Chip-making tools draw their process gases through crowded gas panels. The tool builder needs an automatic pressure regulator: an electronic gas valve that takes a setpoint over a fieldbus, holds its outlet pressure there and reports it back. It must shut the gas off when told to and whenever power fails. It drops into an existing panel position, in any attitude, and the installer tightens it from above. He must set its bus address and see its status without opening it.

The gases are pure and often corrosive, so no rubber, plastic or grease may touch them or seal them from the air. The line is also pumped to vacuum through the unit.

The maker is a precision machine shop with cleanroom assembly. It has no approved welding for gas passages and no budget for dedicated forming dies or moulds.

| Need | Target or limit |
|---|---|
| Volume | 1,500 a year |
| Works cost | 900 euros at most |
| Outlet pressure, full scale | 300 kPa absolute |
| Nitrogen flow, 400 kPa absolute in, 300 out | 10 standard L/min |
| Proof pressure | 1 MPa |
| Helium leak outward | 1 × 10⁻¹⁰ Pa·m³/s at most |
| Ambient | 5 to 50 °C |
| Supply | 24 V, 3 W at most |
| Panel position | 105 mm long, 28.6 mm wide at most |
| Height with connector | 155 mm at most |
| Mass | 1.0 kg at most |
| Side push on cable plug, 50 mm above the top | 40 N |
| Panel ports | 92 mm apart, 4.6 mm bore, C-seal recess 7.4 × 0.6 mm |
| Panel screws | two M4 across each port, 21.8 mm apart, seats 25.4 mm above panel |
| Cable | M12 A-coded, five pins, IEC 61076-2-101 |

The designer's answer:

**What 10 L/min asks of a metal valve**

The seat has to be metal, so it needs a high closing force and a very small, steady lift. I start with a 4 mm seat. Lifted 0.04 mm, it opens π × 4 × 0.04 = 0.50 mm². From 400 to 300 kPa an ideal nozzle of that area passes about 20 standard L/min of nitrogen. With a discharge factor of 0.65 that is 13. The 4 mm passages have 25 times the area of the gap, so the gap alone meters.

For closing I choose 180 N of spring force. After gas pressure and the bending of the diaphragm I estimate that 110 N stay on the seat. Its land is 4 mm inside and 5 mm outside, or 7.1 mm², which gives about 16 MPa on average. The moving parts weigh roughly 0.1 kg, so attitude changes the force by only 1 N or so.

**Moving 180 N by 0.04 mm on 3 W**

A magnet pulling 180 N at 1 T needs 452 mm² of pole. Inside a 26.9 mm wide case that leaves about 116 mm² of the circle for the winding, and the coil draws current whenever gas flows. A piezo stack holds its position on almost no power. A bought stack, 10 × 64 mm, gives 56 µm free and 1,600 N blocked. At 40 µm it still has 1,600 × (1 − 40/56) = 457 N.

Opening adds about 150 N to the stack. At an estimated give of 0.1 µm/N through stack, tube, bearing and bridge, 15 µm are lost and about 40 remain.

The stack lengthens, but the valve must open upward. So the stack stands on a fixed bridge inside a tube, and its head lifts the tube. Closing springs under the bridge push the tube down again. The bridge has to enter the tube's windows from both sides, so its base is made in two halves. Each half is a cantilever under 90 N: 90 × 7 mm over a 5 × 4.5 mm section is 37 MPa.

The tube is Invar. Over 64 mm and 45 K a stainless tube would grow 46 µm, more than the whole lift; Invar grows about 4.

**Standing the stack up**

Laid along the flow, the 89.5 mm tube with its case would cover the panel screws, whose heads leave 92 − 7 = 85 mm between them. Upright, it brings the case to 126 mm and the connector to 137 mm.

**Gas passages without plugs or welds**

One 105 mm block would need its long passages drilled from the ends and plugged. Slanted holes from the ports would cut into the seal floors. I use three pieces instead: a body 47 mm long between two equal port blocks. Every passage is then a straight hole that starts at a panel port, at a joint or in an open pocket. Metal rings seal the joints, and the inlet ring carries the filter. Four M4 bolts and two dowels hold each block, and the dowels keep both undersides in one plane. The body sits 0.5 mm higher, so only the blocks touch the panel. A groove beside each panel seal and joint seal lets helium reach the tester.

The upper block bolts lie behind the panel screws. If the block rose to 25.4 mm there, their 7.5 mm bores would leave a 0.15 mm roof under the screw seat. The block therefore steps down to 17.4 mm, and an 8 mm spacer goes on after the bolts.

**A flat diaphragm over a sunken seat**

Bellows need welding, and a domed diaphragm needs a forming die. A flat disc of spring-temper alloy 625, 0.25 mm thick, needs neither. Over a vacuum it sags about 0.045 mm, so the seat lies 0.12 mm under the clamping ledge: 0.04 for lift, 0.045 for sag and 0.035 to spare. When shut, the presser bends the disc down onto the seat; when the presser rises, the disc springs after it.

The rim must seal metal on metal. With 35 N·m on the M22 × 1 bonnet and friction of 0.15, the clamp force is about 10 kN. The clamp ring puts it on a land 0.3 mm wide, 18.4 mm², at about 550 MPa. Lugs on the base sit in keyways of the body, so the bonnet's torque never turns the seal. A tab washer does the same under the sensor's retainer.

**Setting the opening point**

A cap nut, M13 × 0.5, closes the tube above the stack. The whole lift is 29 degrees of this nut. A thrust bearing keeps its torque off the stack, a lock nut holds the setting, and a spanner on the tube's flats takes the reaction. The bracket ends 1.4 mm below the lock nut, so the valve can be set while it runs. Preload springs keep 110 N on the ceramic. Three rubber rings centre the tube in the bonnet, on the dry side.

**A thin cover that survives the cable**

The case and lid are 0.8 mm steel. Their area is about 18,000 mm², so 2 mm sheet would add 170 g. Even with a narrower body the unit would then pass 1.0 kg. But 0.8 mm is too flexible around the connector, so a 2 mm backing plate lies under the top and carries the load out towards the folds. Address switches (not in the model yet) and status lamps sit on a small board below it. The main board stands on the bracket. It must drain the stack when power fails, since a charged stack would otherwise hold the valve open.

**Making 1,500 a year for 900 euros**

The cost aim confines 316L and electropolishing to what the gas touches. Half of the dry turned metal parts are free-cutting 303. Body and blocks are milled, with seat, ledge and seal floors lapped. Tube, bonnet, retainer, ring, presser and nuts are turned, which asks for thread run-outs and square faces. The base is turned and milled as one cup, then parted by wire. The diaphragm is blanked flat. Case and lid are turret-punched, because that machine also forms the threaded collars; the case is then folded. Bracket, backing plate and tab washer are laser-cut.

Actuator, sensor, filter, seals, springs, bearing, connector, lamps, dowels, sleeves and screws are bought.

**Order of assembly**

Dowels go in first, then filter or joint ring and port block at each end, then spacers. Sensor, tab washer and retainer follow, then diaphragm and clamp ring. The tube is made up with presser, closing springs and base halves, lowered in and held by the bonnet. Pin, preload springs, actuator, lead bush, bearing seat, bearing and both nuts go in from above. After the helium test come bracket, board and setting. The case arrives with its plate, switch board and connector fitted. Its plug goes in from the open side, and the lid closes it.

**Check against the brief**

- Volume: to be tested in production. No piece needs a dedicated forming die, mould or weld; the diaphragm and labels need simple blanking tools.
- Cost: not costed; parts must be priced. Sheet covers, 303 and the flat diaphragm serve it.
- Full scale: to be tested; the sensor reads to 500 kPa absolute.
- Flow: to be tested. I expect 13 L/min, and about 10 if the stack is 15% short of stroke, so a least stroke must be ordered.
- Proof: to be tested. The diaphragm is estimated at 840 MPa against a yield of about 1,100.
- Helium leak and shut-off without power: to be tested.
- 5 to 50 °C: to be tested. The steel in line with the stack, about 30 mm, grows some 16 µm; a gap set for that costs lift when cold, and the flow can spare only about 9 µm. The stack's own growth must be measured, and a stack with more stroke chosen if it does not offset enough.
- Supply: to be tested; 2 W expected at 24 V.
- Length: 105 mm, equal to the limit, so met only if body and blocks are cut to minus tolerances.
- Width: to be tested; 28.55 mm painted leaves only 0.05 mm for errors in folding and paint; the body must be narrower by the thickness tolerance of both sheets.
- Height: met, 137.2 mm against 155 mm.
- Mass: met, 0.88 kg of 1.0 kg.
- Plug push: to be tested. 40 N × 50 mm puts about 100 N on two plate screws together, most of it on the one nearer the connector.
- Panel ports, screws and cable: met as drawn, with 4.6 mm bores 92 mm apart, 7.4 × 0.6 mm recesses, M4 holes 21.8 mm apart, seats at 17.4 + 8 = 25.4 mm and a five-pin A-coded M12.
- Gas contact: met, only 316L and alloy 625.
- Pumping to vacuum: not shown; the time through the 0.50 mm² gap must be worked out.
- Fieldbus, address setting and stack drain: not shown; both boards' circuits must still be designed, and the address switches added.

Some weak spots stay open. The closing springs have no shim, so the packs must be bought to their fitted load. The case's collars engage only 3.5 thread pitches; they must be pull-tested, and deepened if they strip. There is no vent, so outlet pressure falls only as gas is drawn; the buyer must be asked whether that will do.

design.py (build123d, millimetres) builds the pieces and their assembly, and ends with product, the parts list, where each made piece names the folder of its shop programs. Its other words: bodies: what moves as one, the first standing still; joins: how the copies of a body hold; joints: a tree, each at 0 in the pose drawn; after: joints that move first; stops: copies that meet at the end of a range; springs: their two ends; order: each copy with the way it comes from, and how far; show: about six seconds of the product at work; bends: pressed aside as the other moves; part_of: the larger machine; yearly: how many are made in a year; spec: the ratings, loads, sizes and flows of such a product; harnesses: wires and cables with their ends, holds and runs, cut to length.

FILE: design.py
"""Automatic pressure regulator for process gas: 300 kPa absolute, 10 L/min, normally closed piezo valve.

Pieces are drawn upright: x across, y with the flow, z from the gas panel."""
from math import radians, sin, tan

from build123d import *


# Underside: 1.125 inch MFC down port, for C-seals
LENGTH, WIDTH, HEIGHT = 105, 28.5, 126  # under 28.6 wide when painted
PORT_PITCH, PORT_D, CSEAL_D, CSEAL_DEEP = 92, 4.6, 7.4, 0.6
MOUNT_PITCH, M4_CLEAR = 21.8, 4.5

# Port block and spacer; their y runs from the joint face
BLOCK_L, DECK, LEDGE, LEDGE_L, EDGE = 29, 30, 17.4, 11.5, 0.2
BODY_L = LENGTH - 2 * BLOCK_L
PORT_Y, RISER_Y = (BODY_L - PORT_PITCH) / 2, LEDGE_L - BLOCK_L
GAS_Z, GAS_D = 13, 4
BOLT_PITCH, LOW_BOLT_Z, LOW_BORE = 18.4, 4.5, 8
HIGH_BOLT_Z, HIGH_BORE, BOLT_GRIP = 2 * GAS_Z - LOW_BOLT_Z, 7.5, 7
LOW_BOLTS, HIGH_BOLTS = ([(s * BOLT_PITCH / 2, z) for s in (-1, 1)] for z in (LOW_BOLT_Z, HIGH_BOLT_Z))
MOUNTS = [(s * MOUNT_PITCH / 2, PORT_Y) for s in (-1, 1)]
SPACER_L, SPACER_T, SPACER_BORE, SPACER_PITCH = 11.2, 8, 6, 9.2
SPACER_Y = RISER_Y - 0.1 - SPACER_L / 2
SPACER_SCREWS = [(s * SPACER_PITCH / 2, PORT_Y) for s in (-1, 1)]
SPACER_GRIP, M3_CLEAR = 2.8, 3.4
LEAK_PORT, LEAK_D = (2.7, 2.1 - BLOCK_L), 1.8
LEAK_W, LEAK_DEEP = 1.5, 0.3  # helium grooves
DOWELS = [(s * BOLT_PITCH / 2, GAS_Z) for s in (-1, 1)]  # they hold both undersides in one plane
DOWEL_D, DOWEL_L, DOWEL_IN, DOWEL_TIGHT, DOWEL_SLIP = 3, 8, 4.5, 2.97, 3.02
DOWEL_DRILL, DOWEL_REAMED = (2.8, 5.6), 5

# Tapped holes: thread, pitch, depth of thread, depth of drill
BOLT_TAP, SPACER_TAP, SMALL_TAP = (4, 0.7, 6.2, 7.5), (3, 0.5, 4, 5), (2.5, 0.45, 4.8, 6)

# Body
SHEET = 0.8
BODY_W, BODY_Z = WIDTH - 2 * SHEET, 0.5
SEAL_D, SEAL_DEEP = 8, 1
VALVE_Y, DRAIN_Y, SENSOR_Y = -6.5, 0, 13.5
RIM_Z, TROUGH_Z, TROUGH_D, SEAT_D, SEAT_CHAMFER = 19, 17, 18.8, 6, 0.5
SEAT_DROP = 0.12  # under the ledge, within 0.01: the lift, the diaphragm's sag of 0.04 over a vacuum, and 0.04 to spare
SEAT_Z, SENSOR_Z = RIM_Z - SEAT_DROP, 20
KEY_W, KEY_ANGLE, KEY_ROOM = 3, 30, 0.3  # keyways through both threads keep the tightening torque off the seals
VALVE_TAP, SENSOR_TAP = (22, 1, 7.5, DECK - RIM_Z), (14, 1, 6.8, DECK - SENSOR_Z)

# Valve, from the diaphragm upward
LIFT = 0.04  # 56 um of free stroke, less the give of stack, tube, bearing and bridge under the springs
FOIL, DISC_D = 0.25, 20.9
RING_T, RING_BORE, RING_RELIEF, LAND_BORE, LAND_D = 2, 14.5, 0.5, 19.2, 19.8
PRESSER_D, PRESSER_FACE, PRESSER_T, SOCKET_D, SOCKET_DEEP = 10, 4.5, 1.1, 6, 3.2
STUB_D, STUB_L = SOCKET_D + 0.03, 2.6
TUBE_D, TUBE_L, TUBE_BORE, WELL_D, WELL_Z, STEP_Z, HEEL_D, HEEL_L = 13.9, 89.5, 10.2, 8.2, 5, 17, 12.5, 14.5
TUBE_THREAD, TUBE_PITCH, TUBE_THREAD_L, NECK_D, NECK_W = 13, 0.5, 12, 12.2, 1.1
TUBE_AF, TUBE_FLATS, WELL_MOUTH = 12, (64, 72), 9  # a spanner holds the tube while the cap nut is set
CLOSING_L, CLOSING_FREE, PRELOAD_L, PRELOAD_FREE = 3.3, 4.2, 3, 3.5
BRIDGE_W, BRIDGE_T, BASE_D, BASE_FLANGE, OPENING_R, SPLIT, BASE_PLAY = 5, 4.5, 18, 3, 1.1, 0.4, 0.1
WINDOW_W, WINDOW_L, WINDOW_Z = 5.6, 10, WELL_Z + (CLOSING_L + CLOSING_FREE + BRIDGE_T) / 2  # the bridge goes in over the free springs
RING_Z, TUBE_Z = RIM_Z + FOIL, SEAT_Z + FOIL + PRESSER_T
BASE_Z, PIN_Z = RING_Z + RING_T, TUBE_Z + WELL_Z + CLOSING_L + BRIDGE_T
BASE_H, BONNET_Z = PIN_Z - BASE_Z, BASE_Z + BASE_FLANGE
BONNET_L, BONNET_BORE, BONNET_AF, SLEEVE_D, SKIRT_BORE, SKIRT_DEEP = 38, 14, 19, 18.5, 18.2, 10
BONNET_THREAD_L, BONNET_NECK, BONNET_NECK_W = 7.5, 20.7, 2
BONNET_D, BONNET_HEX = 21.6, (15.5, 22.5)  # the hexagon lies between two glands, and its spanner passes over the sensor
GLANDS, GLAND_D, GLAND_W = (13.5, 24, 34.5), 16.3, 2
PIN_D, PIN_HEAD_D, PIN_HEAD, CUP_D, CUP_ANGLE = 5, 10, 2.5, 4, 120
PIN_L = TUBE_Z + STEP_Z + PRELOAD_L + PIN_HEAD - PIN_Z
CUP_DEEP = CUP_D / 2 / tan(radians(CUP_ANGLE / 2))
PIEZO_D, PIEZO_L, TIP_R, HEADER_D, HEADER_H = 10, 64, 2, 7, 1
TIP_Z = PIN_Z + PIN_L - CUP_DEEP + TIP_R / sin(radians(CUP_ANGLE / 2))
PAD_Z = TIP_Z - TIP_R + PIEZO_L - HEADER_H
PAD_D, PAD_T, PAD_RECESS, PAD_DEEP, LEAD_HOLE, BEARING_T = 10.1, 3.5, 7.2, 2.1, 5, 4
BUSH_D, BUSH_BORE, BUSH_L, BUSH_FLANGE = 4.8, 3.2, 9, 0.8
NUT_AF, CAP_L, CAP_DEEP, CAP_RELIEF, LOCK_L = 16, 10, 8, (13.2, 1.6), 4
CAP_Z = PAD_Z + PAD_T + BEARING_T - CAP_DEEP

# Sensor and retainer
CELL_D, CELL_L, CELL_FLANGE_D, CELL_FLANGE = 9, 15, 12.8, 3.5
WASHER_T, WASHER_PLAY, WASHER_Z = 1, 0.25, SENSOR_Z + CELL_FLANGE
RETAINER_L, RETAINER_BORE, RETAINER_AF, RETAINER_THREAD_L, RETAINER_NECK, RETAINER_HEX = 11, 9.2, 12, 5.5, 12.6, 7.5

# Case, lid and labels
BEND_R, COVER_L, SKIRT_Z, WALL_Z, LID_TOP, SEAM = 0.5, BODY_L - 0.4, 4, DECK + 0.3, 125.5, 0.2
TAB_Z, RELIEF_W, RELIEF_DEEP, CORNER = (46, 96), 2, 2.1, 1.4
TAB_W, COLLAR_H, SINK_D, SINK_HOLE = 9, 0.8, 3.8, 2.8
SKIRT_SCREWS = [(y, GAS_Z) for y in (-14, 14)]
TAB_SCREWS = [(y, z) for y in (-17.8, 17.8) for z in (54, 88)]
TOP_TAB_L, TOP_SCREWS = 6.8, [(y, 120.5) for y in (-17, 17)]  # the lid ties both free corners of the top
LID_SCREWS = SKIRT_SCREWS + TAB_SCREWS + TOP_SCREWS
PLUG_Y, PLUG_HOLE, PLUG_FLAT, PLUG_BACK, PLUG_L = 12.5, 12.2, 5.4, 5, 14  # D-hole for M12 x 1, IEC 61076-2-101
SMALL_LABEL, LARGE_LABEL, LABEL_R, LABEL_T = (40, 10), (55, 14), 1.5, 0.1
SMALL_LABEL_AT, LARGE_LABEL_AT = (-7.3, 51.7), (5, 59.2)

# Bracket and board
BRACKET_T, BRACKET_W, BRACKET_Y, FOOT_L, ARCH, ARCH_R = 2, 26, 5, 13, (15, 11), 3
BRACKET_H = 69  # it ends under the lock nut, so that the valve can be set while it runs
FOOT_SCREWS, SMALL_CLEAR = [(x, SENSOR_Y) for x in (-10.2, 10.2)], 2.7
STANDOFF_D, STANDOFF_L = 4.5, 2
BOARD_W, BOARD_L, BOARD_T, BOARD_Z = 25, 74, 1.6, 78
BOARD_HOLES = [(x, y) for x in (-9, 9) for y in (-33, 17)]
BOARD_Y = BRACKET_Y + BRACKET_T + STANDOFF_L
LEAD_Y, LEAD_Z = 19, CAP_Z + CAP_L + 3  # leads run in front of the board, and over the cap nut

# Under the case's top: backing plate, and the board with the bus's address and rate switches and status lamps
PLATE_W, PLATE_L, PLATE_T, PLATE_R, FORK_W, FORK_Y = 23, 44, 2, 1, 8.4, 2.7
SIDE_X, PANEL_END, NOTCH_W, NOTCH_Y = 8.2, 4.5, 2, -14  # the notch clears a lid screw
PLATE_SCREWS, PANEL_SCREWS = [(s * SIDE_X, y) for s in (-1, 1) for y in (-19.3, 19.3)], [(-SIDE_X, 1.2), (SIDE_X, -15.4)]
DIALS, DIAL_HOLE = [(0, y) for y in (-17.5, -9.5, -1.5)], 6
LAMPS, LAMP_HOLE = [(SIDE_X, y) for y in (-2.4, 2.2)], 3.4
PLATE_Z = HEIGHT - SHEET - PLATE_T
PANEL_Z = PLATE_Z - STANDOFF_L - BOARD_T

STANDING = (Align.CENTER, Align.CENTER, Align.MIN)
CUT = Mode.SUBTRACT


def rod(d, z0, z1, mode=Mode.ADD):
    with Locations((0, 0, z0)):
        Cylinder(d / 2, z1 - z0, align=STANDING, mode=mode)


def drilled(d, depth):
    """A blind hole down from z = 0, with its 118 degree point."""
    rod(d, -depth, 0, CUT)
    with Locations((0, 0, -depth - 0.3 * d)):
        Cone(0, d / 2, 0.3 * d, align=STANDING, mode=CUT)


def tapped(d, pitch, thread, depth):
    drilled(d - pitch, depth)
    rod(d, -thread, 0, CUT)


def dowel_hole(d):
    drilled(*DOWEL_DRILL)
    rod(d, -DOWEL_REAMED, 0, CUT)


def keyed(d, thread, play):
    """A disc with two lugs, for the keyways of that thread."""
    with BuildSketch() as disc:
        Circle(d / 2)
        SlotOverall(thread + KEY_W - 2 * KEY_ROOM, KEY_W - play, rotation=KEY_ANGLE)
    return disc.sketch


def section(*points):
    with BuildSketch(Plane.XZ) as half:
        Polygon(*points, align=None)
    return half.sketch


def flats(across, z):
    """What is cut away round a hexagon."""
    with BuildSketch(Plane.XY.offset(z)) as waste:
        Circle(across)
        RegularPolygon(across / 2, 6, major_radius=False, mode=CUT)
    return waste.sketch


def rims(piece, d, *heights):
    circles = piece.edges().filter_by(GeomType.CIRCLE)
    return [e for e in circles for z in heights if abs(e.radius - d / 2) + abs(e.arc_center.Z - z) < 1e-4]


def facing(way, *points):
    return [Plane(point, z_dir=way).location for point in points]


def make_body():
    with BuildPart() as body:
        with Locations((0, 0, BODY_Z)):
            Box(BODY_W, BODY_L, DECK - BODY_Z, align=STANDING)
        for y, (d, pitch, thread, depth), lugs in ((VALVE_Y, VALVE_TAP, BASE_Z), (SENSOR_Y, SENSOR_TAP, WASHER_Z)):
            with Locations((0, y, DECK)):
                rod(d - pitch, -depth, 0, CUT)
                CounterSinkHole(d / 2, d / 2 + EDGE, thread, 90)
            with BuildSketch(Plane.XY.offset(lugs - KEY_ROOM)), Locations((0, y)):
                SlotCenterToCenter(d, KEY_W, rotation=KEY_ANGLE)
            extrude(amount=DECK, mode=CUT)
        with Locations((0, VALVE_Y)):
            rod(TROUGH_D, TROUGH_Z, RIM_Z, CUT)
            rod(SEAT_D, TROUGH_Z, SEAT_Z)
        chamfer(rims(body, SEAT_D, SEAT_Z), SEAT_CHAMFER)
        with Locations((0, SENSOR_Y, SENSOR_Z)):
            rod(SEAL_D, -SEAL_DEEP, 0, CUT)
        with Locations(*[(0, y, DECK) for y in (VALVE_Y, DRAIN_Y, SENSOR_Y)]):
            drilled(GAS_D, DECK - GAS_Z)
        for s, reach in ((-1, VALVE_Y), (1, DRAIN_Y)):
            end = s * BODY_L / 2
            with Locations(*facing((0, s, 0), (0, end, GAS_Z))):
                drilled(PORT_D, abs(end - reach) + 1)
                rod(SEAL_D, -SEAL_DEEP, 0, CUT)
            with Locations((0, end, 0)):
                Box(LEAK_W, 2 * LEAK_DEEP, GAS_Z, align=STANDING, mode=CUT)
            with Locations(*facing((0, s, 0), *[(x, end, z) for x, z in LOW_BOLTS + HIGH_BOLTS])):
                tapped(*BOLT_TAP)
            with Locations(*facing((0, s, 0), *[(x, end, z) for x, z in DOWELS])):
                dowel_hole(DOWEL_TIGHT)
            with Locations(*facing((s, 0, 0), *[(s * BODY_W / 2, y, z) for y, z in SKIRT_SCREWS])):
                tapped(*SMALL_TAP)
        with Locations(*[(x, y, DECK) for x, y in FOOT_SCREWS]):
            tapped(*SMALL_TAP)
    return body.part


def make_port_block():
    with BuildPart() as block:
        with BuildSketch(Plane.YZ):
            Polygon((0, 0), (0, DECK), (RISER_Y, DECK), (RISER_Y, LEDGE), (-BLOCK_L, LEDGE), (-BLOCK_L, 0), align=None)
        extrude(amount=WIDTH / 2, both=True)
        for bolts, bore in ((LOW_BOLTS, LOW_BORE), (HIGH_BOLTS, HIGH_BORE)):
            with Locations(*facing((0, -1, 0), *[(x, -BLOCK_L, z) for x, z in bolts])):
                CounterBoreHole(M4_CLEAR / 2, bore / 2, BLOCK_L - BOLT_GRIP)
        chamfer(block.edges().group_by(Axis.Y)[0].filter_by(GeomType.CIRCLE), EDGE)
        with Locations(*facing((0, 1, 0), *[(x, 0, z) for x, z in DOWELS])):
            dowel_hole(DOWEL_SLIP)
        with Locations(*MOUNTS):
            Hole(M4_CLEAR / 2)
        with Locations(LEAK_PORT):
            Hole(LEAK_D / 2)
        with Locations(*[(x, y, LEDGE) for x, y in SPACER_SCREWS]):
            tapped(*SPACER_TAP)
        with Locations(*facing((0, 0, -1), (0, PORT_Y, 0))):
            drilled(PORT_D, GAS_Z + 1)
            rod(CSEAL_D, -CSEAL_DEEP, 0, CUT)
        with Locations(*facing((0, 1, 0), (0, 0, GAS_Z))):
            drilled(GAS_D, -PORT_Y)
        with BuildSketch():
            SlotCenterPoint((Vector(0, PORT_Y) + Vector(LEAK_PORT)) / 2, LEAK_PORT, LEAK_W)
        extrude(amount=LEAK_DEEP, mode=CUT)
    return block.part


def make_spacer():
    with BuildPart() as spacer:
        with Locations((0, SPACER_Y)):
            Box(WIDTH, SPACER_L, SPACER_T, align=STANDING)
        chamfer(spacer.edges().group_by(Axis.Z)[0], EDGE)
        with Locations(*MOUNTS):
            Hole(M4_CLEAR / 2)
        with Locations(LEAK_PORT):
            Hole(LEAK_D / 2)
        with Locations(*[(x, y, SPACER_T) for x, y in SPACER_SCREWS]):
            CounterBoreHole(M3_CLEAR / 2, SPACER_BORE / 2, SPACER_T - SPACER_GRIP)
        chamfer(spacer.edges().group_by(Axis.Z)[-1], EDGE)
    return spacer.part


def make_diaphragm():
    """Flat, and drawn free, into the presser. Fitted, its middle is pressed down on the seat, and springs up as the presser lifts."""
    with BuildPart() as diaphragm:
        rod(DISC_D, 0, FOIL)
    return diaphragm.part


def make_clamp_ring():
    """Its hard, narrow land beds the diaphragm's rim into the lapped ledge: 550 MPa, with 35 N m on the bonnet."""
    with BuildPart() as ring:
        revolve(section((LAND_BORE / 2, 0), (LAND_D / 2, 0), (DISC_D / 2, EDGE), (DISC_D / 2, RING_T),
                        (RING_BORE / 2, RING_T), (RING_BORE / 2, RING_RELIEF)))
    return ring.part


def base_openings():
    """The tube's two legs pass either side of the bridge."""
    with BuildSketch() as openings:
        Circle(RING_BORE / 2)
        Rectangle(BRIDGE_W, DISC_D, mode=CUT)
        fillet([v for v in openings.vertices() if abs(v.X) < BRIDGE_W], OPENING_R)
    return openings.sketch


def base_flange():
    """Relieved at the lugs' roots, for the cutter."""
    disc = keyed(DISC_D, VALVE_TAP[0], BASE_PLAY)
    with BuildSketch() as flange:
        add(disc)
        with Locations(Rot(0, 0, KEY_ANGLE)), GridLocations(DISC_D, KEY_W - BASE_PLAY + 2 * OPENING_R, 2, 2):
            Circle(OPENING_R, mode=CUT)
    return flange.sketch


def make_base_half():
    with BuildPart() as base:
        extrude(base_flange(), BASE_FLANGE)
        rod(BASE_D, 0, BASE_H)
        rod(RING_BORE, 0, BASE_H - BRIDGE_T, CUT)
        extrude(base_openings(), BASE_H, mode=CUT)
        split(bisect_by=Plane.XZ.offset(-SPLIT / 2), keep=Keep.BOTTOM)
    return base.part


def make_presser():
    with BuildPart() as presser:
        revolve(section((0, 0), (PRESSER_FACE / 2, 0), (PRESSER_D / 2, EDGE), (PRESSER_D / 2, PRESSER_T), (0, PRESSER_T)))
        rod(STUB_D, PRESSER_T, PRESSER_T + STUB_L)
        chamfer(rims(presser, STUB_D, PRESSER_T + STUB_L), EDGE)
    return presser.part


def make_actuator_tube():
    neck = TUBE_L - TUBE_THREAD_L
    with BuildPart() as tube:
        rod(HEEL_D, 0, HEEL_L)
        rod(TUBE_D, HEEL_L, neck - NECK_W)
        rod(NECK_D, 0, neck)
        rod(TUBE_THREAD, neck, TUBE_L)
        chamfer(rims(tube, TUBE_D, neck - NECK_W) + rims(tube, TUBE_THREAD, TUBE_L), (TUBE_D - TUBE_THREAD) / 2)
        rod(TUBE_BORE, STEP_Z, TUBE_L, CUT)
        rod(WELL_D, WELL_Z, STEP_Z, CUT)
        with Locations((0, 0, TUBE_L)):  # a lead-in for the closing springs
            drilled(WELL_MOUTH, TUBE_L - STEP_Z)
        rod(SOCKET_D, 0, SOCKET_DEEP, CUT)
        with Locations(*[(s * TUBE_AF, 0, TUBE_FLATS[0]) for s in (-1, 1)]):
            Box(TUBE_AF, TUBE_D, TUBE_FLATS[1] - TUBE_FLATS[0], align=STANDING, mode=CUT)
        with BuildSketch(Plane.XZ), Locations((0, WINDOW_Z)):
            SlotOverall(WINDOW_L, WINDOW_W, rotation=90)
        extrude(amount=TUBE_D, both=True, mode=CUT)
    return tube.part


def make_bonnet():
    with BuildPart() as bonnet:
        rod(VALVE_TAP[0], 0, BONNET_THREAD_L)
        chamfer(rims(bonnet, VALVE_TAP[0], 0), 0.6)
        rod(BONNET_NECK, 0, BONNET_HEX[1])
        rod(BONNET_D, BONNET_THREAD_L + BONNET_NECK_W, BONNET_HEX[1])
        extrude(flats(BONNET_AF, BONNET_HEX[0]), BONNET_L, mode=CUT)
        rod(SLEEVE_D, 0, BONNET_L)
        Hole(BONNET_BORE / 2)
        rod(SKIRT_BORE, 0, SKIRT_DEEP, CUT)
        for z in GLANDS:
            rod(GLAND_D, z - GLAND_W / 2, z + GLAND_W / 2, CUT)
    return bonnet.part


def make_preload_pin():
    with BuildPart() as pin:
        rod(PIN_D, 0, PIN_L)
        rod(PIN_HEAD_D, PIN_L - PIN_HEAD, PIN_L)
        chamfer(rims(pin, PIN_D, 0), EDGE)
        revolve(section((0, PIN_L - CUP_DEEP), (CUP_D / 2, PIN_L), (0, PIN_L)), mode=CUT)
    return pin.part


def make_bearing_seat():
    with BuildPart() as seat:
        rod(PAD_D, 0, PAD_T)
        Hole(LEAD_HOLE / 2)
        rod(PAD_RECESS, 0, PAD_DEEP, CUT)
    return seat.part


def make_lead_bush():
    with BuildPart() as bush:
        rod(HEADER_D, 0, BUSH_FLANGE)
        rod(BUSH_D, 0, BUSH_L)
        Hole(BUSH_BORE / 2)
        chamfer(rims(bush, BUSH_BORE, BUSH_L), 2 * EDGE)
    return bush.part


def nut_chamfer(across):
    """Diameter and depth at both ends of the 30 degree chamfer on a hexagon's corners."""
    return [(across - 2 * EDGE + 2 * run, run * tan(radians(30))) for run in (0, 1.6)]


def nut_blank(across, length):
    corner = [(d / 2, z) for d, z in nut_chamfer(across)]
    with BuildPart() as blank:
        revolve(section((0, 0), *corner, *[(r, length - z) for r, z in corner[::-1]], (0, length)))
        extrude(flats(across, 0), length, mode=CUT)
    return blank.part


def make_cap_nut():
    with BuildPart() as nut:
        add(nut_blank(NUT_AF, CAP_L))
        Hole(LEAD_HOLE / 2)
        rod(TUBE_THREAD, 0, CAP_DEEP, CUT)
        rod(CAP_RELIEF[0], CAP_DEEP - CAP_RELIEF[1], CAP_DEEP, CUT)
    return nut.part


def make_lock_nut():
    with BuildPart() as nut:
        add(nut_blank(NUT_AF, LOCK_L))
        Hole(TUBE_THREAD / 2)
    return nut.part


def make_retainer():
    with BuildPart() as retainer:
        rod(SENSOR_TAP[0], 0, RETAINER_THREAD_L)
        chamfer(rims(retainer, SENSOR_TAP[0], 0), 0.6)
        rod(RETAINER_NECK, 0, RETAINER_HEX)
        rod(SENSOR_TAP[0], RETAINER_HEX, RETAINER_L)
        extrude(flats(RETAINER_AF, RETAINER_HEX), RETAINER_L, mode=CUT)
        Hole(RETAINER_BORE / 2)
    return retainer.part


def make_tab_washer():
    with BuildPart() as washer:
        extrude(keyed(CELL_FLANGE_D, SENSOR_TAP[0], WASHER_PLAY), WASHER_T)
        Hole(RETAINER_BORE / 2)
    return washer.part


def plug_hole():
    with BuildSketch() as hole:
        Circle(PLUG_HOLE / 2)
        split(bisect_by=Plane.ZX.offset(-PLUG_FLAT))
    return hole.sketch


def make_case():
    x, y, inner, hole = WIDTH / 2, COVER_L / 2, BODY_W / 2, plug_hole()
    with BuildPart() as case:
        with BuildSketch(Plane.XY.offset(SKIRT_Z)):  # side and end walls
            with Locations((x - WIDTH, 0)):
                RectangleRounded(2 * WIDTH, COVER_L, BEND_R + SHEET)
                RectangleRounded(2 * (WIDTH - SHEET), COVER_L - 2 * SHEET, BEND_R, mode=CUT)
        extrude(amount=HEIGHT - SHEET - SEAM - SKIRT_Z)
        with Locations((x, 0, HEIGHT - BEND_R - SHEET)):
            Box(2 * CORNER, COVER_L, CORNER, align=STANDING, mode=CUT)
        with BuildSketch(Plane.XZ):  # top
            with Locations((x - WIDTH, HEIGHT - WIDTH)):
                RectangleRounded(2 * WIDTH, 2 * WIDTH, BEND_R + SHEET)
                RectangleRounded(2 * (WIDTH - SHEET), 2 * (WIDTH - SHEET), BEND_R, mode=CUT)
            split(bisect_by=Plane.ZX.offset(HEIGHT - BEND_R - SHEET))
        extrude(amount=y, both=True)
        split(bisect_by=Plane.YZ.offset(-inner))
        with Locations((x, y, HEIGHT), (x, -y, HEIGHT)):  # corner reliefs
            Box(2 * CORNER, 2 * CORNER, 2 * CORNER, mode=CUT)
        with Locations((0, y), (0, -y)):  # the end walls stop over the body
            Box(2 * WIDTH, 2 * CORNER, WALL_Z, align=STANDING, mode=CUT)
        with Locations((-inner, 0, TAB_Z[0])):
            Box(2 * (BEND_R + SHEET), COVER_L, TAB_Z[1] - TAB_Z[0], align=STANDING, mode=CUT)
        with BuildSketch(Plane.XY.offset(TAB_Z[0])):  # tabs that carry the lid
            RectangleRounded(BODY_W, COVER_L, BEND_R + SHEET)
            RectangleRounded(BODY_W - 2 * SHEET, COVER_L - 2 * SHEET, BEND_R, mode=CUT)
            Rectangle(WIDTH, COVER_L - 2 * TAB_W, mode=CUT)
            split(bisect_by=Plane.YZ, keep=Keep.BOTTOM)
        extrude(amount=TAB_Z[1] - TAB_Z[0])
        with BuildSketch(Plane.XZ), Locations((-inner, TAB_Z[0] - RELIEF_W / 2), (-inner, TAB_Z[1] + RELIEF_W / 2)):
            SlotOverall(2 * RELIEF_DEEP, RELIEF_W)
        extrude(amount=y, both=True, mode=CUT)
        with Locations(*[(-inner, at, HEIGHT) for at, _ in TOP_SCREWS]):
            Box(2 * (BEND_R + SHEET), TOP_TAB_L, 2 * CORNER, mode=CUT)
        with BuildSketch(*[Plane.XZ.offset(at) for at, _ in TOP_SCREWS]):
            RectangleRounded(BODY_W, 2 * HEIGHT, BEND_R + SHEET)
            RectangleRounded(BODY_W - 2 * SHEET, 2 * (HEIGHT - SHEET), BEND_R, mode=CUT)
            with Locations((-inner, HEIGHT)):
                Rectangle(WIDTH, 2 * TAB_W, mode=Mode.INTERSECT)
        extrude(amount=TOP_TAB_L / 2, both=True)
        with BuildSketch(Plane.XY.offset(HEIGHT)), Locations(*[(-inner, at) for at, _ in TOP_SCREWS]), GridLocations(0, TOP_TAB_L + RELIEF_W, 1, 2):
            SlotOverall(2 * RELIEF_DEEP, RELIEF_W)
        extrude(amount=-SHEET, mode=CUT)
        with Locations(*facing((1, 0, 0), *[(-inner, *at) for at in TAB_SCREWS + TOP_SCREWS])):
            rod(SMALL_TAP[0] + SHEET, 0, SHEET + COLLAR_H)
            rod(SMALL_TAP[0], 0, SHEET + COLLAR_H, CUT)
        with Locations(*facing((1, 0, 0), *[(x, *at) for at in SKIRT_SCREWS])):
            CounterSinkHole(SINK_HOLE / 2, SINK_D / 2, SHEET, 90)
        with Locations(*[(*at, HEIGHT) for at in PLATE_SCREWS]):
            CounterSinkHole(SINK_HOLE / 2, SINK_D / 2, SHEET, 90)
        with BuildSketch(Plane.XY.offset(HEIGHT)):
            with Locations((0, PLUG_Y)):
                add(hole)
            with Locations(*DIALS):
                Circle(DIAL_HOLE / 2)
            with Locations(*LAMPS):
                Circle(LAMP_HOLE / 2)
        extrude(amount=-SHEET, mode=CUT)
    return case.part


def plate_blank():
    hole = plug_hole()
    with BuildSketch() as blank:
        RectangleRounded(PLATE_W, PLATE_L, PLATE_R)
        with Locations((0, FORK_Y - PLATE_L / 2)):
            RectangleRounded(FORK_W, PLATE_L, PLATE_R, mode=CUT)
        with Locations((0, PLUG_Y)):
            add(hole, mode=CUT)
        SlotCenterPoint((Vector(LAMPS[0]) + Vector(LAMPS[1])) / 2, LAMPS[1], LAMP_HOLE, mode=CUT)
    return blank.sketch


def make_backing_plate():
    """It leads a side push on the plug out to the folds of the case."""
    with BuildPart() as plate:
        extrude(plate_blank(), PLATE_T)
        with Locations(*PLATE_SCREWS, *PANEL_SCREWS):
            Hole(SMALL_TAP[0] / 2)
    return plate.part


def make_lid():
    """Flat: its x is the height over the panel."""
    with BuildPart() as lid:
        with Locations(((LID_TOP + SKIRT_Z) / 2, 0)):
            Box(LID_TOP - SKIRT_Z, COVER_L, SHEET, align=STANDING)
        with Locations(*[(z, y, SHEET) for y, z in LID_SCREWS]):
            CounterSinkHole(SINK_HOLE / 2, SINK_D / 2, counter_sink_angle=90)
    return lid.part


def label(size):
    with BuildPart() as film:
        with BuildSketch():
            RectangleRounded(*size, LABEL_R)
        extrude(amount=LABEL_T)
    return film.part


def make_small_label():
    return label(SMALL_LABEL)


def make_large_label():
    return label(LARGE_LABEL)


def make_bracket():
    t = BRACKET_T
    with BuildPart() as bracket:
        with BuildSketch(Plane.YZ):
            Polygon((0, 0), (FOOT_L, 0), (FOOT_L, t), (t, t), (t, BRACKET_H), (0, BRACKET_H), align=None)
            fillet(vertices().sort_by_distance((t, t, 0))[0], t)
            fillet(vertices().sort_by_distance((0, 0, 0))[0], 2 * t)
        extrude(amount=BRACKET_W / 2, both=True)
        with BuildSketch(Plane.XZ):  # an arch over sensor and retainer
            RectangleRounded(ARCH[0], 2 * ARCH[1], ARCH_R)
            with Locations(*[(x, BOARD_Z - DECK + y) for x, y in BOARD_HOLES]):
                Circle(SMALL_TAP[0] / 2)
        extrude(amount=-FOOT_L, mode=CUT)
        with Locations(*[(x, y - BRACKET_Y) for x, y in FOOT_SCREWS]):
            Hole(SMALL_CLEAR / 2)
    return bracket.part


def make_board():
    with BuildPart() as board:
        with BuildSketch():
            Rectangle(BOARD_W, BOARD_L)
            with Locations(*BOARD_HOLES):
                Circle(SMALL_CLEAR / 2, mode=CUT)
        extrude(amount=BOARD_T)
    return board.part


def make_switch_board():
    x, y = PLATE_W / 2, PLATE_L / 2
    with BuildPart() as board:
        with BuildSketch():
            Polygon((x, -y), (x, PANEL_END), (-x, PANEL_END), (-x, NOTCH_Y), (NOTCH_W - x, NOTCH_Y - NOTCH_W), (NOTCH_W - x, -y), align=None)
            with Locations(*PANEL_SCREWS):
                Circle(SMALL_CLEAR / 2, mode=CUT)
        extrude(amount=BOARD_T)
    return board.part


# Bought parts
def sleeve(outer, bore, length):
    with BuildPart() as part:
        rod(outer, 0, length)
        Hole(bore / 2)
    return part.part


def cap_screw(d, length, head, key):
    with BuildPart() as screw:
        rod(d, -length, 0)
        rod(head, 0, d)
        chamfer(rims(screw, d, -length) + rims(screw, head, d), d / 10)
        with BuildSketch(Plane.XY.offset(d)):
            RegularPolygon(key / 2, 6, major_radius=False)
        extrude(amount=-0.55 * d, mode=CUT)
    return screw.part


def make_dowel():
    with BuildPart() as dowel:
        rod(DOWEL_D, 0, DOWEL_L)
        chamfer(rims(dowel, DOWEL_D, 0, DOWEL_L), DOWEL_D / 10)
    return dowel.part


def make_cover_screw():
    r, head = SMALL_TAP[0] / 2, SINK_D / 2
    with BuildPart() as screw:
        revolve(section((0, -4), (r, -4), (r, r - head), (head, 0), (0, 0)))
        for angle in (0, 90):
            Box(2, 0.5, 1.4, rotation=(0, 0, angle), mode=CUT)
    return screw.part


def make_metal_ring():
    """As crushed in its recess."""
    with BuildPart() as ring:
        with BuildSketch(Plane.XZ), Locations((SEAL_D / 2 - 0.7, SEAL_DEEP / 2)):
            SlotOverall(1.35, SEAL_DEEP + 0.04)
        revolve()
    return ring.part


def make_gasket_filter():
    with BuildPart() as gasket:
        add(make_metal_ring())
        rod(SEAL_D - 2, 0.4, 0.6)
        with HexLocations(0.65, 3, 3):  # the mesh
            Hole(0.55)
    return gasket.part


def disc_springs(outer, bore, t, fitted, count):
    """Discs in series, the lowest on its outer edge."""
    step = fitted / count
    with BuildPart() as pack:
        for k in range(count):
            low, high = (bore / 2, outer / 2) if k % 2 else (outer / 2, bore / 2)
            z, land = k * step, (high - low) / 10
            revolve(section((low, z), (low + land, z), (high, z + step - t), (high, z + step), (high - land, z + step), (low, z + t)))
    return pack.part


def make_piezo_can():
    top = PIEZO_L - TIP_R
    with BuildPart() as can:
        rod(PIEZO_D, 0, top - HEADER_H)
        rod(HEADER_D, 0, top)
        rod(2 * TIP_R + 0.1, 0, 6, CUT)
    return can.part


def make_piezo_tip():
    with BuildPart() as tip:
        Sphere(TIP_R, arc_size2=0, align=(Align.CENTER, Align.CENTER, Align.MAX))
        rod(2 * TIP_R, 0, 6)
    return tip.part


def make_sensor():
    with BuildPart() as sensor:
        rod(CELL_FLANGE_D, 0, CELL_FLANGE)
        rod(CELL_D, 0, CELL_L)
        rod(GAS_D, 0, 2, CUT)
    return sensor.part


def make_connector():
    with BuildPart() as connector:
        rod(12, 0, PLUG_L)
        with Locations((0, -PLUG_FLAT - 0.9)):
            Box(12, 2, PLUG_L, align=STANDING, mode=CUT)
        rod(15, -2.5, 0)
        rod(10, -PLUG_BACK, 0)
        rod(8.3, PLUG_L - 9, PLUG_L, CUT)
        with Locations((0, 0), *PolarLocations(2.5, 4, 45).locations):
            rod(1, PLUG_L - 9, PLUG_L - 2)
        with Locations((0, 4.1)):  # A-coding key
            rod(1.5, PLUG_L - 9, PLUG_L)
    return connector.part


def make_lamp():
    with BuildPart() as lamp:
        rod(3, 0, 5.2)
        fillet(rims(lamp, 3, 5.2), 1.4)
        rod(3.8, 0, 1)
    return lamp.part


def make_panel_nut():
    with BuildPart() as nut:
        add(nut_blank(15, 2.8))
        Hole(6)
    return nut.part


LYING = Pos(0, 0, WIDTH / 2) * Rot(0, 90, 0)
UP, DOWN, LID_SIDE, CASE_SIDE, INLET, OUTLET = [1, 0, 0], [-1, 0, 0], [0, 0, 1], [0, 0, -1], [0, -1, 0], [0, 1, 0]


def at(x, y, z):
    return LYING * Pos(x, y, z)


def point(x, y, z):
    return [z, y, WIDTH / 2 - x]


def valve(z):
    return at(0, VALVE_Y, z)


def copies(name, first, last):
    return [f"{name}-{k}" for k in range(first, last + 1)]


def put(names, way, travel):
    return {"put": [names] if isinstance(names, str) else names, "from": way, "travel": travel}


if __name__ == "__main__":
    ends = [LYING * Rot(0, 0, angle) * Pos(0, -BODY_L / 2) for angle in (0, 180)]
    outward, board = Rot(90, 0, 0), at(0, BOARD_Y, BOARD_Z) * Rot(90, 180, 0)
    block, spacer, base, ring = make_port_block(), make_spacer(), make_base_half(), make_metal_ring()
    m4, m3, small, sunk = cap_screw(4, 12, 7, 3), cap_screw(3, 6, 5.5, 2.5), cap_screw(2.5, 5, 4.5, 2), make_cover_screw()
    guide, standoff = Torus(7.5, 0.75), sleeve(STANDOFF_D, SMALL_CLEAR, STANDOFF_L)
    fixings = [board * Pos(x, y) for x, y in BOARD_HOLES] + [at(x, y, PANEL_Z + BOARD_T) * Rot(180, 0, 0) for x, y in PANEL_SCREWS]
    assembly = Compound(children=[
        LYING * make_body(),  # Body-1
        *[end * block for end in ends],  # Port block
        *[end * Pos(x, DOWEL_IN, z) * outward * make_dowel() for end in ends for x, z in DOWELS],  # Dowel
        *[end * Pos(x, -BOLT_GRIP, z) * outward * m4 for end in ends for x, z in LOW_BOLTS + HIGH_BOLTS],  # Block bolt
        *[end * Pos(0, 0, LEDGE) * spacer for end in ends],  # Spacer
        *[end * Pos(x, y, LEDGE + SPACER_GRIP) * m3 for end in ends for x, y in SPACER_SCREWS],  # Spacer screw
        ends[0] * Pos(0, SEAL_DEEP, GAS_Z) * outward * make_gasket_filter(),  # Gasket filter-1
        ends[1] * Pos(0, SEAL_DEEP, GAS_Z) * outward * ring,  # Metal seal-1
        at(0, SENSOR_Y, SENSOR_Z - SEAL_DEEP) * ring,  # Metal seal-2
        at(0, SENSOR_Y, SENSOR_Z) * make_sensor(),  # Pressure sensor-1
        at(0, SENSOR_Y, WASHER_Z) * make_tab_washer(),  # Tab washer-1
        at(0, SENSOR_Y, WASHER_Z + WASHER_T) * make_retainer(),  # Retainer-1
        valve(RIM_Z) * make_diaphragm(),  # Diaphragm-1
        valve(RING_Z) * make_clamp_ring(),  # Clamp ring-1
        *[valve(BASE_Z) * Rot(0, 0, angle) * base for angle in (0, 180)],  # Base half
        valve(SEAT_Z + FOIL) * make_presser(),  # Presser-1
        valve(TUBE_Z) * make_actuator_tube(),  # Actuator tube-1
        valve(TUBE_Z + WELL_Z) * disc_springs(8, 4.2, 0.4, CLOSING_L, 7),  # Closing springs-1
        valve(BONNET_Z) * make_bonnet(),  # Bonnet-1
        *[valve(BONNET_Z + z) * guide for z in GLANDS],  # Guide ring
        valve(TUBE_Z + STEP_Z) * disc_springs(10, 5.2, 0.4, PRELOAD_L, 5),  # Preload springs-1
        valve(PIN_Z) * make_preload_pin(),  # Preload pin-1
        valve(TIP_Z) * make_piezo_tip(),  # Piezo tip-1
        valve(TIP_Z) * make_piezo_can(),  # Piezo actuator-1
        valve(PAD_Z + HEADER_H) * make_lead_bush(),  # Lead bush-1
        valve(PAD_Z) * make_bearing_seat(),  # Bearing seat-1
        valve(PAD_Z + PAD_T) * sleeve(10, 5, BEARING_T),  # Thrust bearing-1
        valve(CAP_Z - LOCK_L) * make_lock_nut(),  # Lock nut-1
        valve(CAP_Z) * make_cap_nut(),  # Cap nut-1
        at(0, BRACKET_Y, DECK) * make_bracket(),  # Bracket-1
        *[at(x, y, DECK + BRACKET_T) * cap_screw(2.5, 6, 4.5, 2) for x, y in FOOT_SCREWS],  # Bracket screw
        *[place * Pos(0, 0, -STANDOFF_L) * standoff for place in fixings],  # Standoff
        board * make_board(),  # Board-1
        *[place * Pos(0, 0, BOARD_T) * small for place in fixings],  # Board screw
        LYING * make_case(),  # Case-1
        at(0, 0, PLATE_Z) * make_backing_plate(),  # Backing plate-1
        at(0, 0, PANEL_Z) * make_switch_board(),  # Switch board-1
        *[at(x, y, PANEL_Z + BOARD_T) * make_lamp() for x, y in LAMPS],  # Status LED
        at(0, PLUG_Y, PLATE_Z) * make_connector(),  # Connector-1
        at(0, PLUG_Y, HEIGHT) * make_panel_nut(),  # Panel nut-1
        Pos(0, 0, WIDTH - SHEET) * make_lid(),  # Lid-1
        *[Pos(z, y, 0) * Rot(180, 0, 0) * sunk for y, z in SKIRT_SCREWS],  # Cover screw
        *[Pos(z, y, WIDTH) * sunk for y, z in LID_SCREWS],  # Cover screw
        *[at(x, y, HEIGHT) * sunk for x, y in PLATE_SCREWS],  # Cover screw
        at(SMALL_LABEL_AT[0], -COVER_L / 2, SMALL_LABEL_AT[1]) * Rot(90, 0, 90) * make_small_label(),  # Small label-1
        at(LARGE_LABEL_AT[0], -COVER_L / 2, LARGE_LABEL_AT[1]) * Rot(90, 0, 90) * make_large_label(),  # Large label-1
    ])


def made(folder, material, finish="stainless steel", **more):
    return {"folder": folder, "material": material, "finish": finish, **more}


def thread(male, d, pitch, z0, z1, y=0):
    return {"male": male, "d": d, "pitch": pitch, "from": [0, y, z0], "to": [0, y, z1]}


def leads(end, colours, amps, skip=0):
    return [[net, f"board.{skip + k}", f"{end}.{k}", f"AWG28 PTFE {colour}", amps] for k, (net, colour) in enumerate(colours.items(), 1)]


PIEZO = "piezo stack actuator in steel can 10 x 64, 150 V, 56 um, 1600 N, 0.3 W, with leads"
RED = "#b02e34 paint"
product = {
    "name": "Automatic pressure regulator",
    "yearly": 1500,
    "part_of": "gas panel of a chip-making tool",
    "pieces": {
        "Body": made("body", "stainless steel 316L", "polished stainless steel", threads=[
            thread(False, d, pitch, DECK, DECK - deep, y) for y, (d, pitch, deep, _) in ((VALVE_Y, VALVE_TAP), (SENSOR_Y, SENSOR_TAP))]),
        "Port block": made("port_block", "stainless steel 316L", "polished stainless steel"),
        "Spacer": made("spacer", "stainless steel 304"),
        "Diaphragm": made("diaphragm", "nickel alloy 625", flexible=True),  # spring-temper strip; 580 MPa when shut, against a yield of 1100
        "Clamp ring": made("clamp_ring", "stainless steel 17-4PH"),
        "Base half": made("base_half", "stainless steel 17-4PH"),  # from aged bar; the halves stay a pair
        "Presser": made("presser", "stainless steel 304"),
        "Actuator tube": made("actuator_tube", "nickel alloy Invar", threads=[thread(True, TUBE_THREAD, TUBE_PITCH, TUBE_L, TUBE_L - TUBE_THREAD_L)]),
        "Bonnet": made("bonnet", "stainless steel 303", threads=[thread(True, *VALVE_TAP[:2], 0, BONNET_THREAD_L)]),
        "Preload pin": made("preload_pin", "stainless steel 440C"),
        "Bearing seat": made("bearing_seat", "stainless steel 303"),
        "Cap nut": made("cap_nut", "stainless steel 303", threads=[thread(False, TUBE_THREAD, TUBE_PITCH, 0, CAP_DEEP - CAP_RELIEF[1])]),
        "Lock nut": made("lock_nut", "stainless steel 303", threads=[thread(False, TUBE_THREAD, TUBE_PITCH, 0, LOCK_L)]),
        "Retainer": made("retainer", "stainless steel 303", threads=[thread(True, *SENSOR_TAP[:2], 0, RETAINER_THREAD_L)]),
        "Tab washer": made("tab_washer", "stainless steel 304"),
        "Bracket": made("bracket", "structural steel S355", "zinc steel"),
        "Board": made("board", "FR4", "green"),
        "Switch board": made("switch_board", "FR4", "green"),
        "Backing plate": made("backing_plate", "structural steel S355", "zinc steel"),
        "Case": made("case", "steel DC01", RED),
        "Lid": made("lid", "steel DC01", RED),
        "Small label": made("small_label", "PET", "#c4c4cc plastic"),
        "Large label": made("large_label", "PET", "#c4c4cc plastic"),
        "Lead bush": made("lead_bush", "acetal (POM)", "white plastic"),
        "Piezo actuator": {"bought": PIEZO, "finish": "stainless steel", "grams": 30},
        "Piezo tip": {"bought": PIEZO, "finish": "stainless steel", "grams": 1},  # the actuator's foot, which stays on the pin
        "Pressure sensor": {"bought": "pressure sensor cell 500 kPa absolute, overload 1.5 MPa, 316L diaphragm, 3.5 kohm bridge, 3.3 V 0.003 W, with leads",
                            "material": "stainless steel 316L", "finish": "stainless steel", "grams": 7},
        "Gasket filter": {"bought": "metal gasket filter 7.8 x 1.2, 316L mesh", "material": "stainless steel 316L", "finish": "stainless steel"},
        "Metal seal": {"bought": "hollow metal seal ring 7.8 x 1.2, 316L", "material": "stainless steel 316L", "finish": "stainless steel"},
        "Guide ring": {"bought": "ORING 13.5x1.5", "material": "rubber FKM"},
        "Closing springs": {"bought": f"7 disc springs DIN 2093 A8 in series, free length {CLOSING_FREE}, 180 N fitted", "material": "spring steel"},
        "Preload springs": {"bought": f"5 disc springs DIN 2093 B10 in series, free length {PRELOAD_FREE}, 110 N fitted", "material": "spring steel"},
        "Thrust bearing": {"bought": "thrust ball bearing F5-10M, 5 x 10 x 4", "finish": "steel"},
        "Connector": {"bought": "M12 A-coded 5-pin male panel connector, rear mounting, with leads", "finish": "nickel", "grams": 9,
                      "threads": [thread(True, 12, 1, PLUG_L, 0)]},
        "Status LED": {"bought": "bicolour LED 3 mm, green and red, two leads, 2 V 0.01 W", "finish": "clear"},
        "Panel nut": {"bought": "panel nut M12x1, 15 across flats", "finish": "nickel", "threads": [thread(False, 12, 1, 0, 2.8)]},
        "Cover screw": {"bought": "small-head countersunk screw JCIS 10-70 M2.5x4, cross recess", "finish": "stainless steel",
                        "threads": [thread(True, *SMALL_TAP[:2], -0.65, -4)]},
        "Block bolt": {"bought": "ISO4762 M4x12", "finish": "stainless steel"},
        "Spacer screw": {"bought": "ISO4762 M3x6", "finish": "stainless steel"},
        "Bracket screw": {"bought": "ISO4762 M2.5x6", "finish": "stainless steel"},
        "Board screw": {"bought": "ISO4762 M2.5x5", "finish": "stainless steel"},
        "Standoff": {"bought": f"plain spacer sleeve {STANDOFF_D} x {SMALL_CLEAR} x {STANDOFF_L}", "material": "brass", "finish": "nickel"},
        "Dowel": {"bought": f"ISO2338 {DOWEL_D}x{DOWEL_L}", "finish": "stainless steel"},
    },
    "bodies": {"frame": ["Body-1"],
               "stem": ["Actuator tube-1", "Presser-1", "Piezo actuator-1", "Lead bush-1", "Bearing seat-1", "Thrust bearing-1", "Cap nut-1", "Lock nut-1"]},
    "joins": [["Presser-1", "Actuator tube-1", "press"], ["Small label-1", "Case-1", "glue"], ["Large label-1", "Case-1", "glue"],
              *[[name, "Body-1", "press"] for name in copies("Dowel", 1, 4)],
              *[[name, "Switch board-1", "solder"] for name in copies("Status LED", 1, 2)]],
    "joints": [{"name": "valve", "type": "slide", "on": "frame", "moves": "stem", "at": point(0, VALVE_Y, BONNET_Z + GLANDS[1]),
                "axis": UP, "range": [0, LIFT]}],
    # Shut, the presser pinches the diaphragm on the body's seat; the stack's full length ends the lift
    "stops": [{"joint": "valve", "at": 0, "between": ["Presser-1", "Diaphragm-1"]}],
    "bends": [["Diaphragm-1", "Presser-1"]],
    "springs": [{"copy": name, "from": ["stem", point(0, VALVE_Y, TUBE_Z + z)], "to": ["frame", point(0, VALVE_Y, TUBE_Z + z + fitted)]}
                for name, z, fitted in (("Closing springs-1", WELL_Z, CLOSING_L), ("Preload springs-1", STEP_Z, PRELOAD_L))],
    "harnesses": [
        # Its leads are threaded through bush, seat, bearing and nuts as these go on, and only soldered at this step
        {"name": "Piezo", "after": "Board screw-1",
         "ends": {"stack": {"on": "Piezo actuator-1", "by": "lead", "at": point(0, VALVE_Y, PAD_Z + HEADER_H), "out": UP, "row": LID_SIDE, "pitch": 1.5},
                  "board": {"board": "Board-1", "ref": "J3"}},
         "runs": [["stack", 31, point(0, VALVE_Y, LEAD_Z - 2), point(4, VALVE_Y / 3, LEAD_Z), "board"]],
         "wires": [["PIEZO", "board.1", "stack.1", "AWG28 PTFE red", 0.01], ["GND", "board.2", "stack.2", "AWG28 PTFE black", 0.01]]},
        {"name": "Sensor", "after": "Board screw-1",
         "ends": {"cell": {"on": "Pressure sensor-1", "by": "lead", "at": point(0, SENSOR_Y, SENSOR_Z + CELL_L), "out": UP, "row": LID_SIDE, "pitch": 1.25},
                  "board": {"board": "Board-1", "ref": "J2"}},
         "runs": [["cell", 28, point(0, LEAD_Y, BOARD_Z - 26), "board"]],
         "wires": leads("cell", {"+3V3": "red", "SP": "green", "SN": "white", "GND": "black"}, 0.001)},
        # Made up on the bench with connector and switch board; its one plug goes straight in from the open side, above the lid's tab
        {"name": "Bus", "after": "@case",
         "ends": {"panel": {"on": "Connector-1", "by": "lead", "at": point(0, PLUG_Y, PLATE_Z - PLUG_BACK), "out": DOWN, "row": LID_SIDE, "pitch": 1.25},
                  "switches": {"board": "Switch board-1", "ref": "J1"},
                  "board": {"board": "Board-1", "ref": "J1"}},
         "runs": [["panel", 33, point(0, LEAD_Y, LEAD_Z - 5), point(-9, LEAD_Y, LEAD_Z - 11), "board"],
                  ["switches", 31, point(-12, VALVE_Y, LEAD_Z - 6), "board"]],
         "wires": leads("panel", {"SHIELD": "grey", "VBUS": "red", "GND": "black", "CANH": "white", "CANL": "blue"}, 0.1)
         + leads("switches", {"+3V3": "orange", "SDA": "green", "SCL": "yellow", "GND": "brown"}, 0.02, 5)}],
    "order": [
        {"put": ["Body-1"]}, put(copies("Dowel", 1, 2), INLET, 8), put(copies("Dowel", 3, 4), OUTLET, 8),
        put("Gasket filter-1", INLET, 5), put("Port block-1", INLET, 10), put(copies("Block bolt", 1, 4), INLET, 40),
        put("Metal seal-1", OUTLET, 5), put("Port block-2", OUTLET, 10), put(copies("Block bolt", 5, 8), OUTLET, 40),
        put(copies("Spacer", 1, 2), UP, 15), put(copies("Spacer screw", 1, 4), UP, 20),
        put("Metal seal-2", UP, 15), put("Pressure sensor-1", UP, 15), put("Tab washer-1", UP, 15), put("Retainer-1", UP, 15),
        put("Diaphragm-1", UP, 20), put("Clamp ring-1", UP, 20),
        {"group": "stem", "steps": [{"put": ["Presser-1"]}, put("Actuator tube-1", UP, 5), put("Closing springs-1", UP, 90),
                                    put("Base half-1", OUTLET, 12), put("Base half-2", INLET, 12)]},
        put("@stem", UP, 20),
        {"group": "bonnet", "steps": [{"put": ["Bonnet-1"]}, put(copies("Guide ring", 1, 3), UP, 30)]},
        put("@bonnet", UP, 90),
        {"group": "pin", "steps": [{"put": ["Preload pin-1"]}, put("Preload springs-1", DOWN, 10)]}, put("@pin", UP, 80),
        put(["Piezo actuator-1", "Piezo tip-1"], UP, 75), put("Lead bush-1", UP, 10), put("Bearing seat-1", UP, 15),
        put("Thrust bearing-1", UP, 10), put("Lock nut-1", UP, 15), put("Cap nut-1", UP, 12),
        put("Bracket-1", UP, 90), put(copies("Bracket screw", 1, 2), UP, 10), put(copies("Standoff", 1, 4), OUTLET, 20),
        put("Board-1", OUTLET, 20), put(copies("Board screw", 1, 4), OUTLET, 10),
        {"group": "case", "steps": [{"put": ["Switch board-1"]}, put(copies("Status LED", 1, 2) + copies("Standoff", 5, 6), UP, 5), put("Backing plate-1", UP, 10),
                                    put(copies("Board screw", 5, 6), DOWN, 10), put("Case-1", UP, 125), put(copies("Cover screw", 11, 14), UP, 6),
                                    put("Connector-1", DOWN, 20), put("Panel nut-1", UP, 15)]},
        put("@case", UP, 125), put(copies("Cover screw", 1, 2), CASE_SIDE, 6),
        put("Lid-1", LID_SIDE, 5), put(copies("Cover screw", 3, 10), LID_SIDE, 6),
        put("Small label-1", INLET, 35), put("Large label-1", INLET, 35)],
    "show": [{"light": True, "seconds": 1}, *[{"move": {"valve": share * LIFT}, "seconds": 1.3} for share in (1, 0.4, 0.6, 0)]],
    "spec": {
        "size": [None, LENGTH, WIDTH], "grams": 880, "volts": 24, "watts": 2, "bar": 4, "range_c": [5, 50], "meets": ["N2"],  # inlet 4 bar absolute
        "mates": [*[[name, "MFC down port", point(0, 0, 0), DOWN] for name in copies("Port block", 1, 2)], ["Connector-1", "M12x1"]],
        "wetted": ["Body-1", "Port block-1", "Port block-2", "Gasket filter-1", "Metal seal-1", "Metal seal-2", "Diaphragm-1", "Pressure sensor-1"],
        "flows": [{"of": "nitrogen", "bar": 4, "in": point(0, -PORT_PITCH / 2, 2), "out": point(0, PORT_PITCH / 2, 2),
                   "open": {"valve": LIFT}, "shut": {"valve": 0}}],
        # The drive is the piezo stack; of its 1600 N when blocked, 450 are left at 40 of its 56 um
        "work": [{"drive": "valve", "by": "motor", "out": "valve", "travel": LIFT, "newtons": 180, "rated": 450}],
        "loads": [{"in": "Body-1", "bar": 10}]},  # proof pressure
}
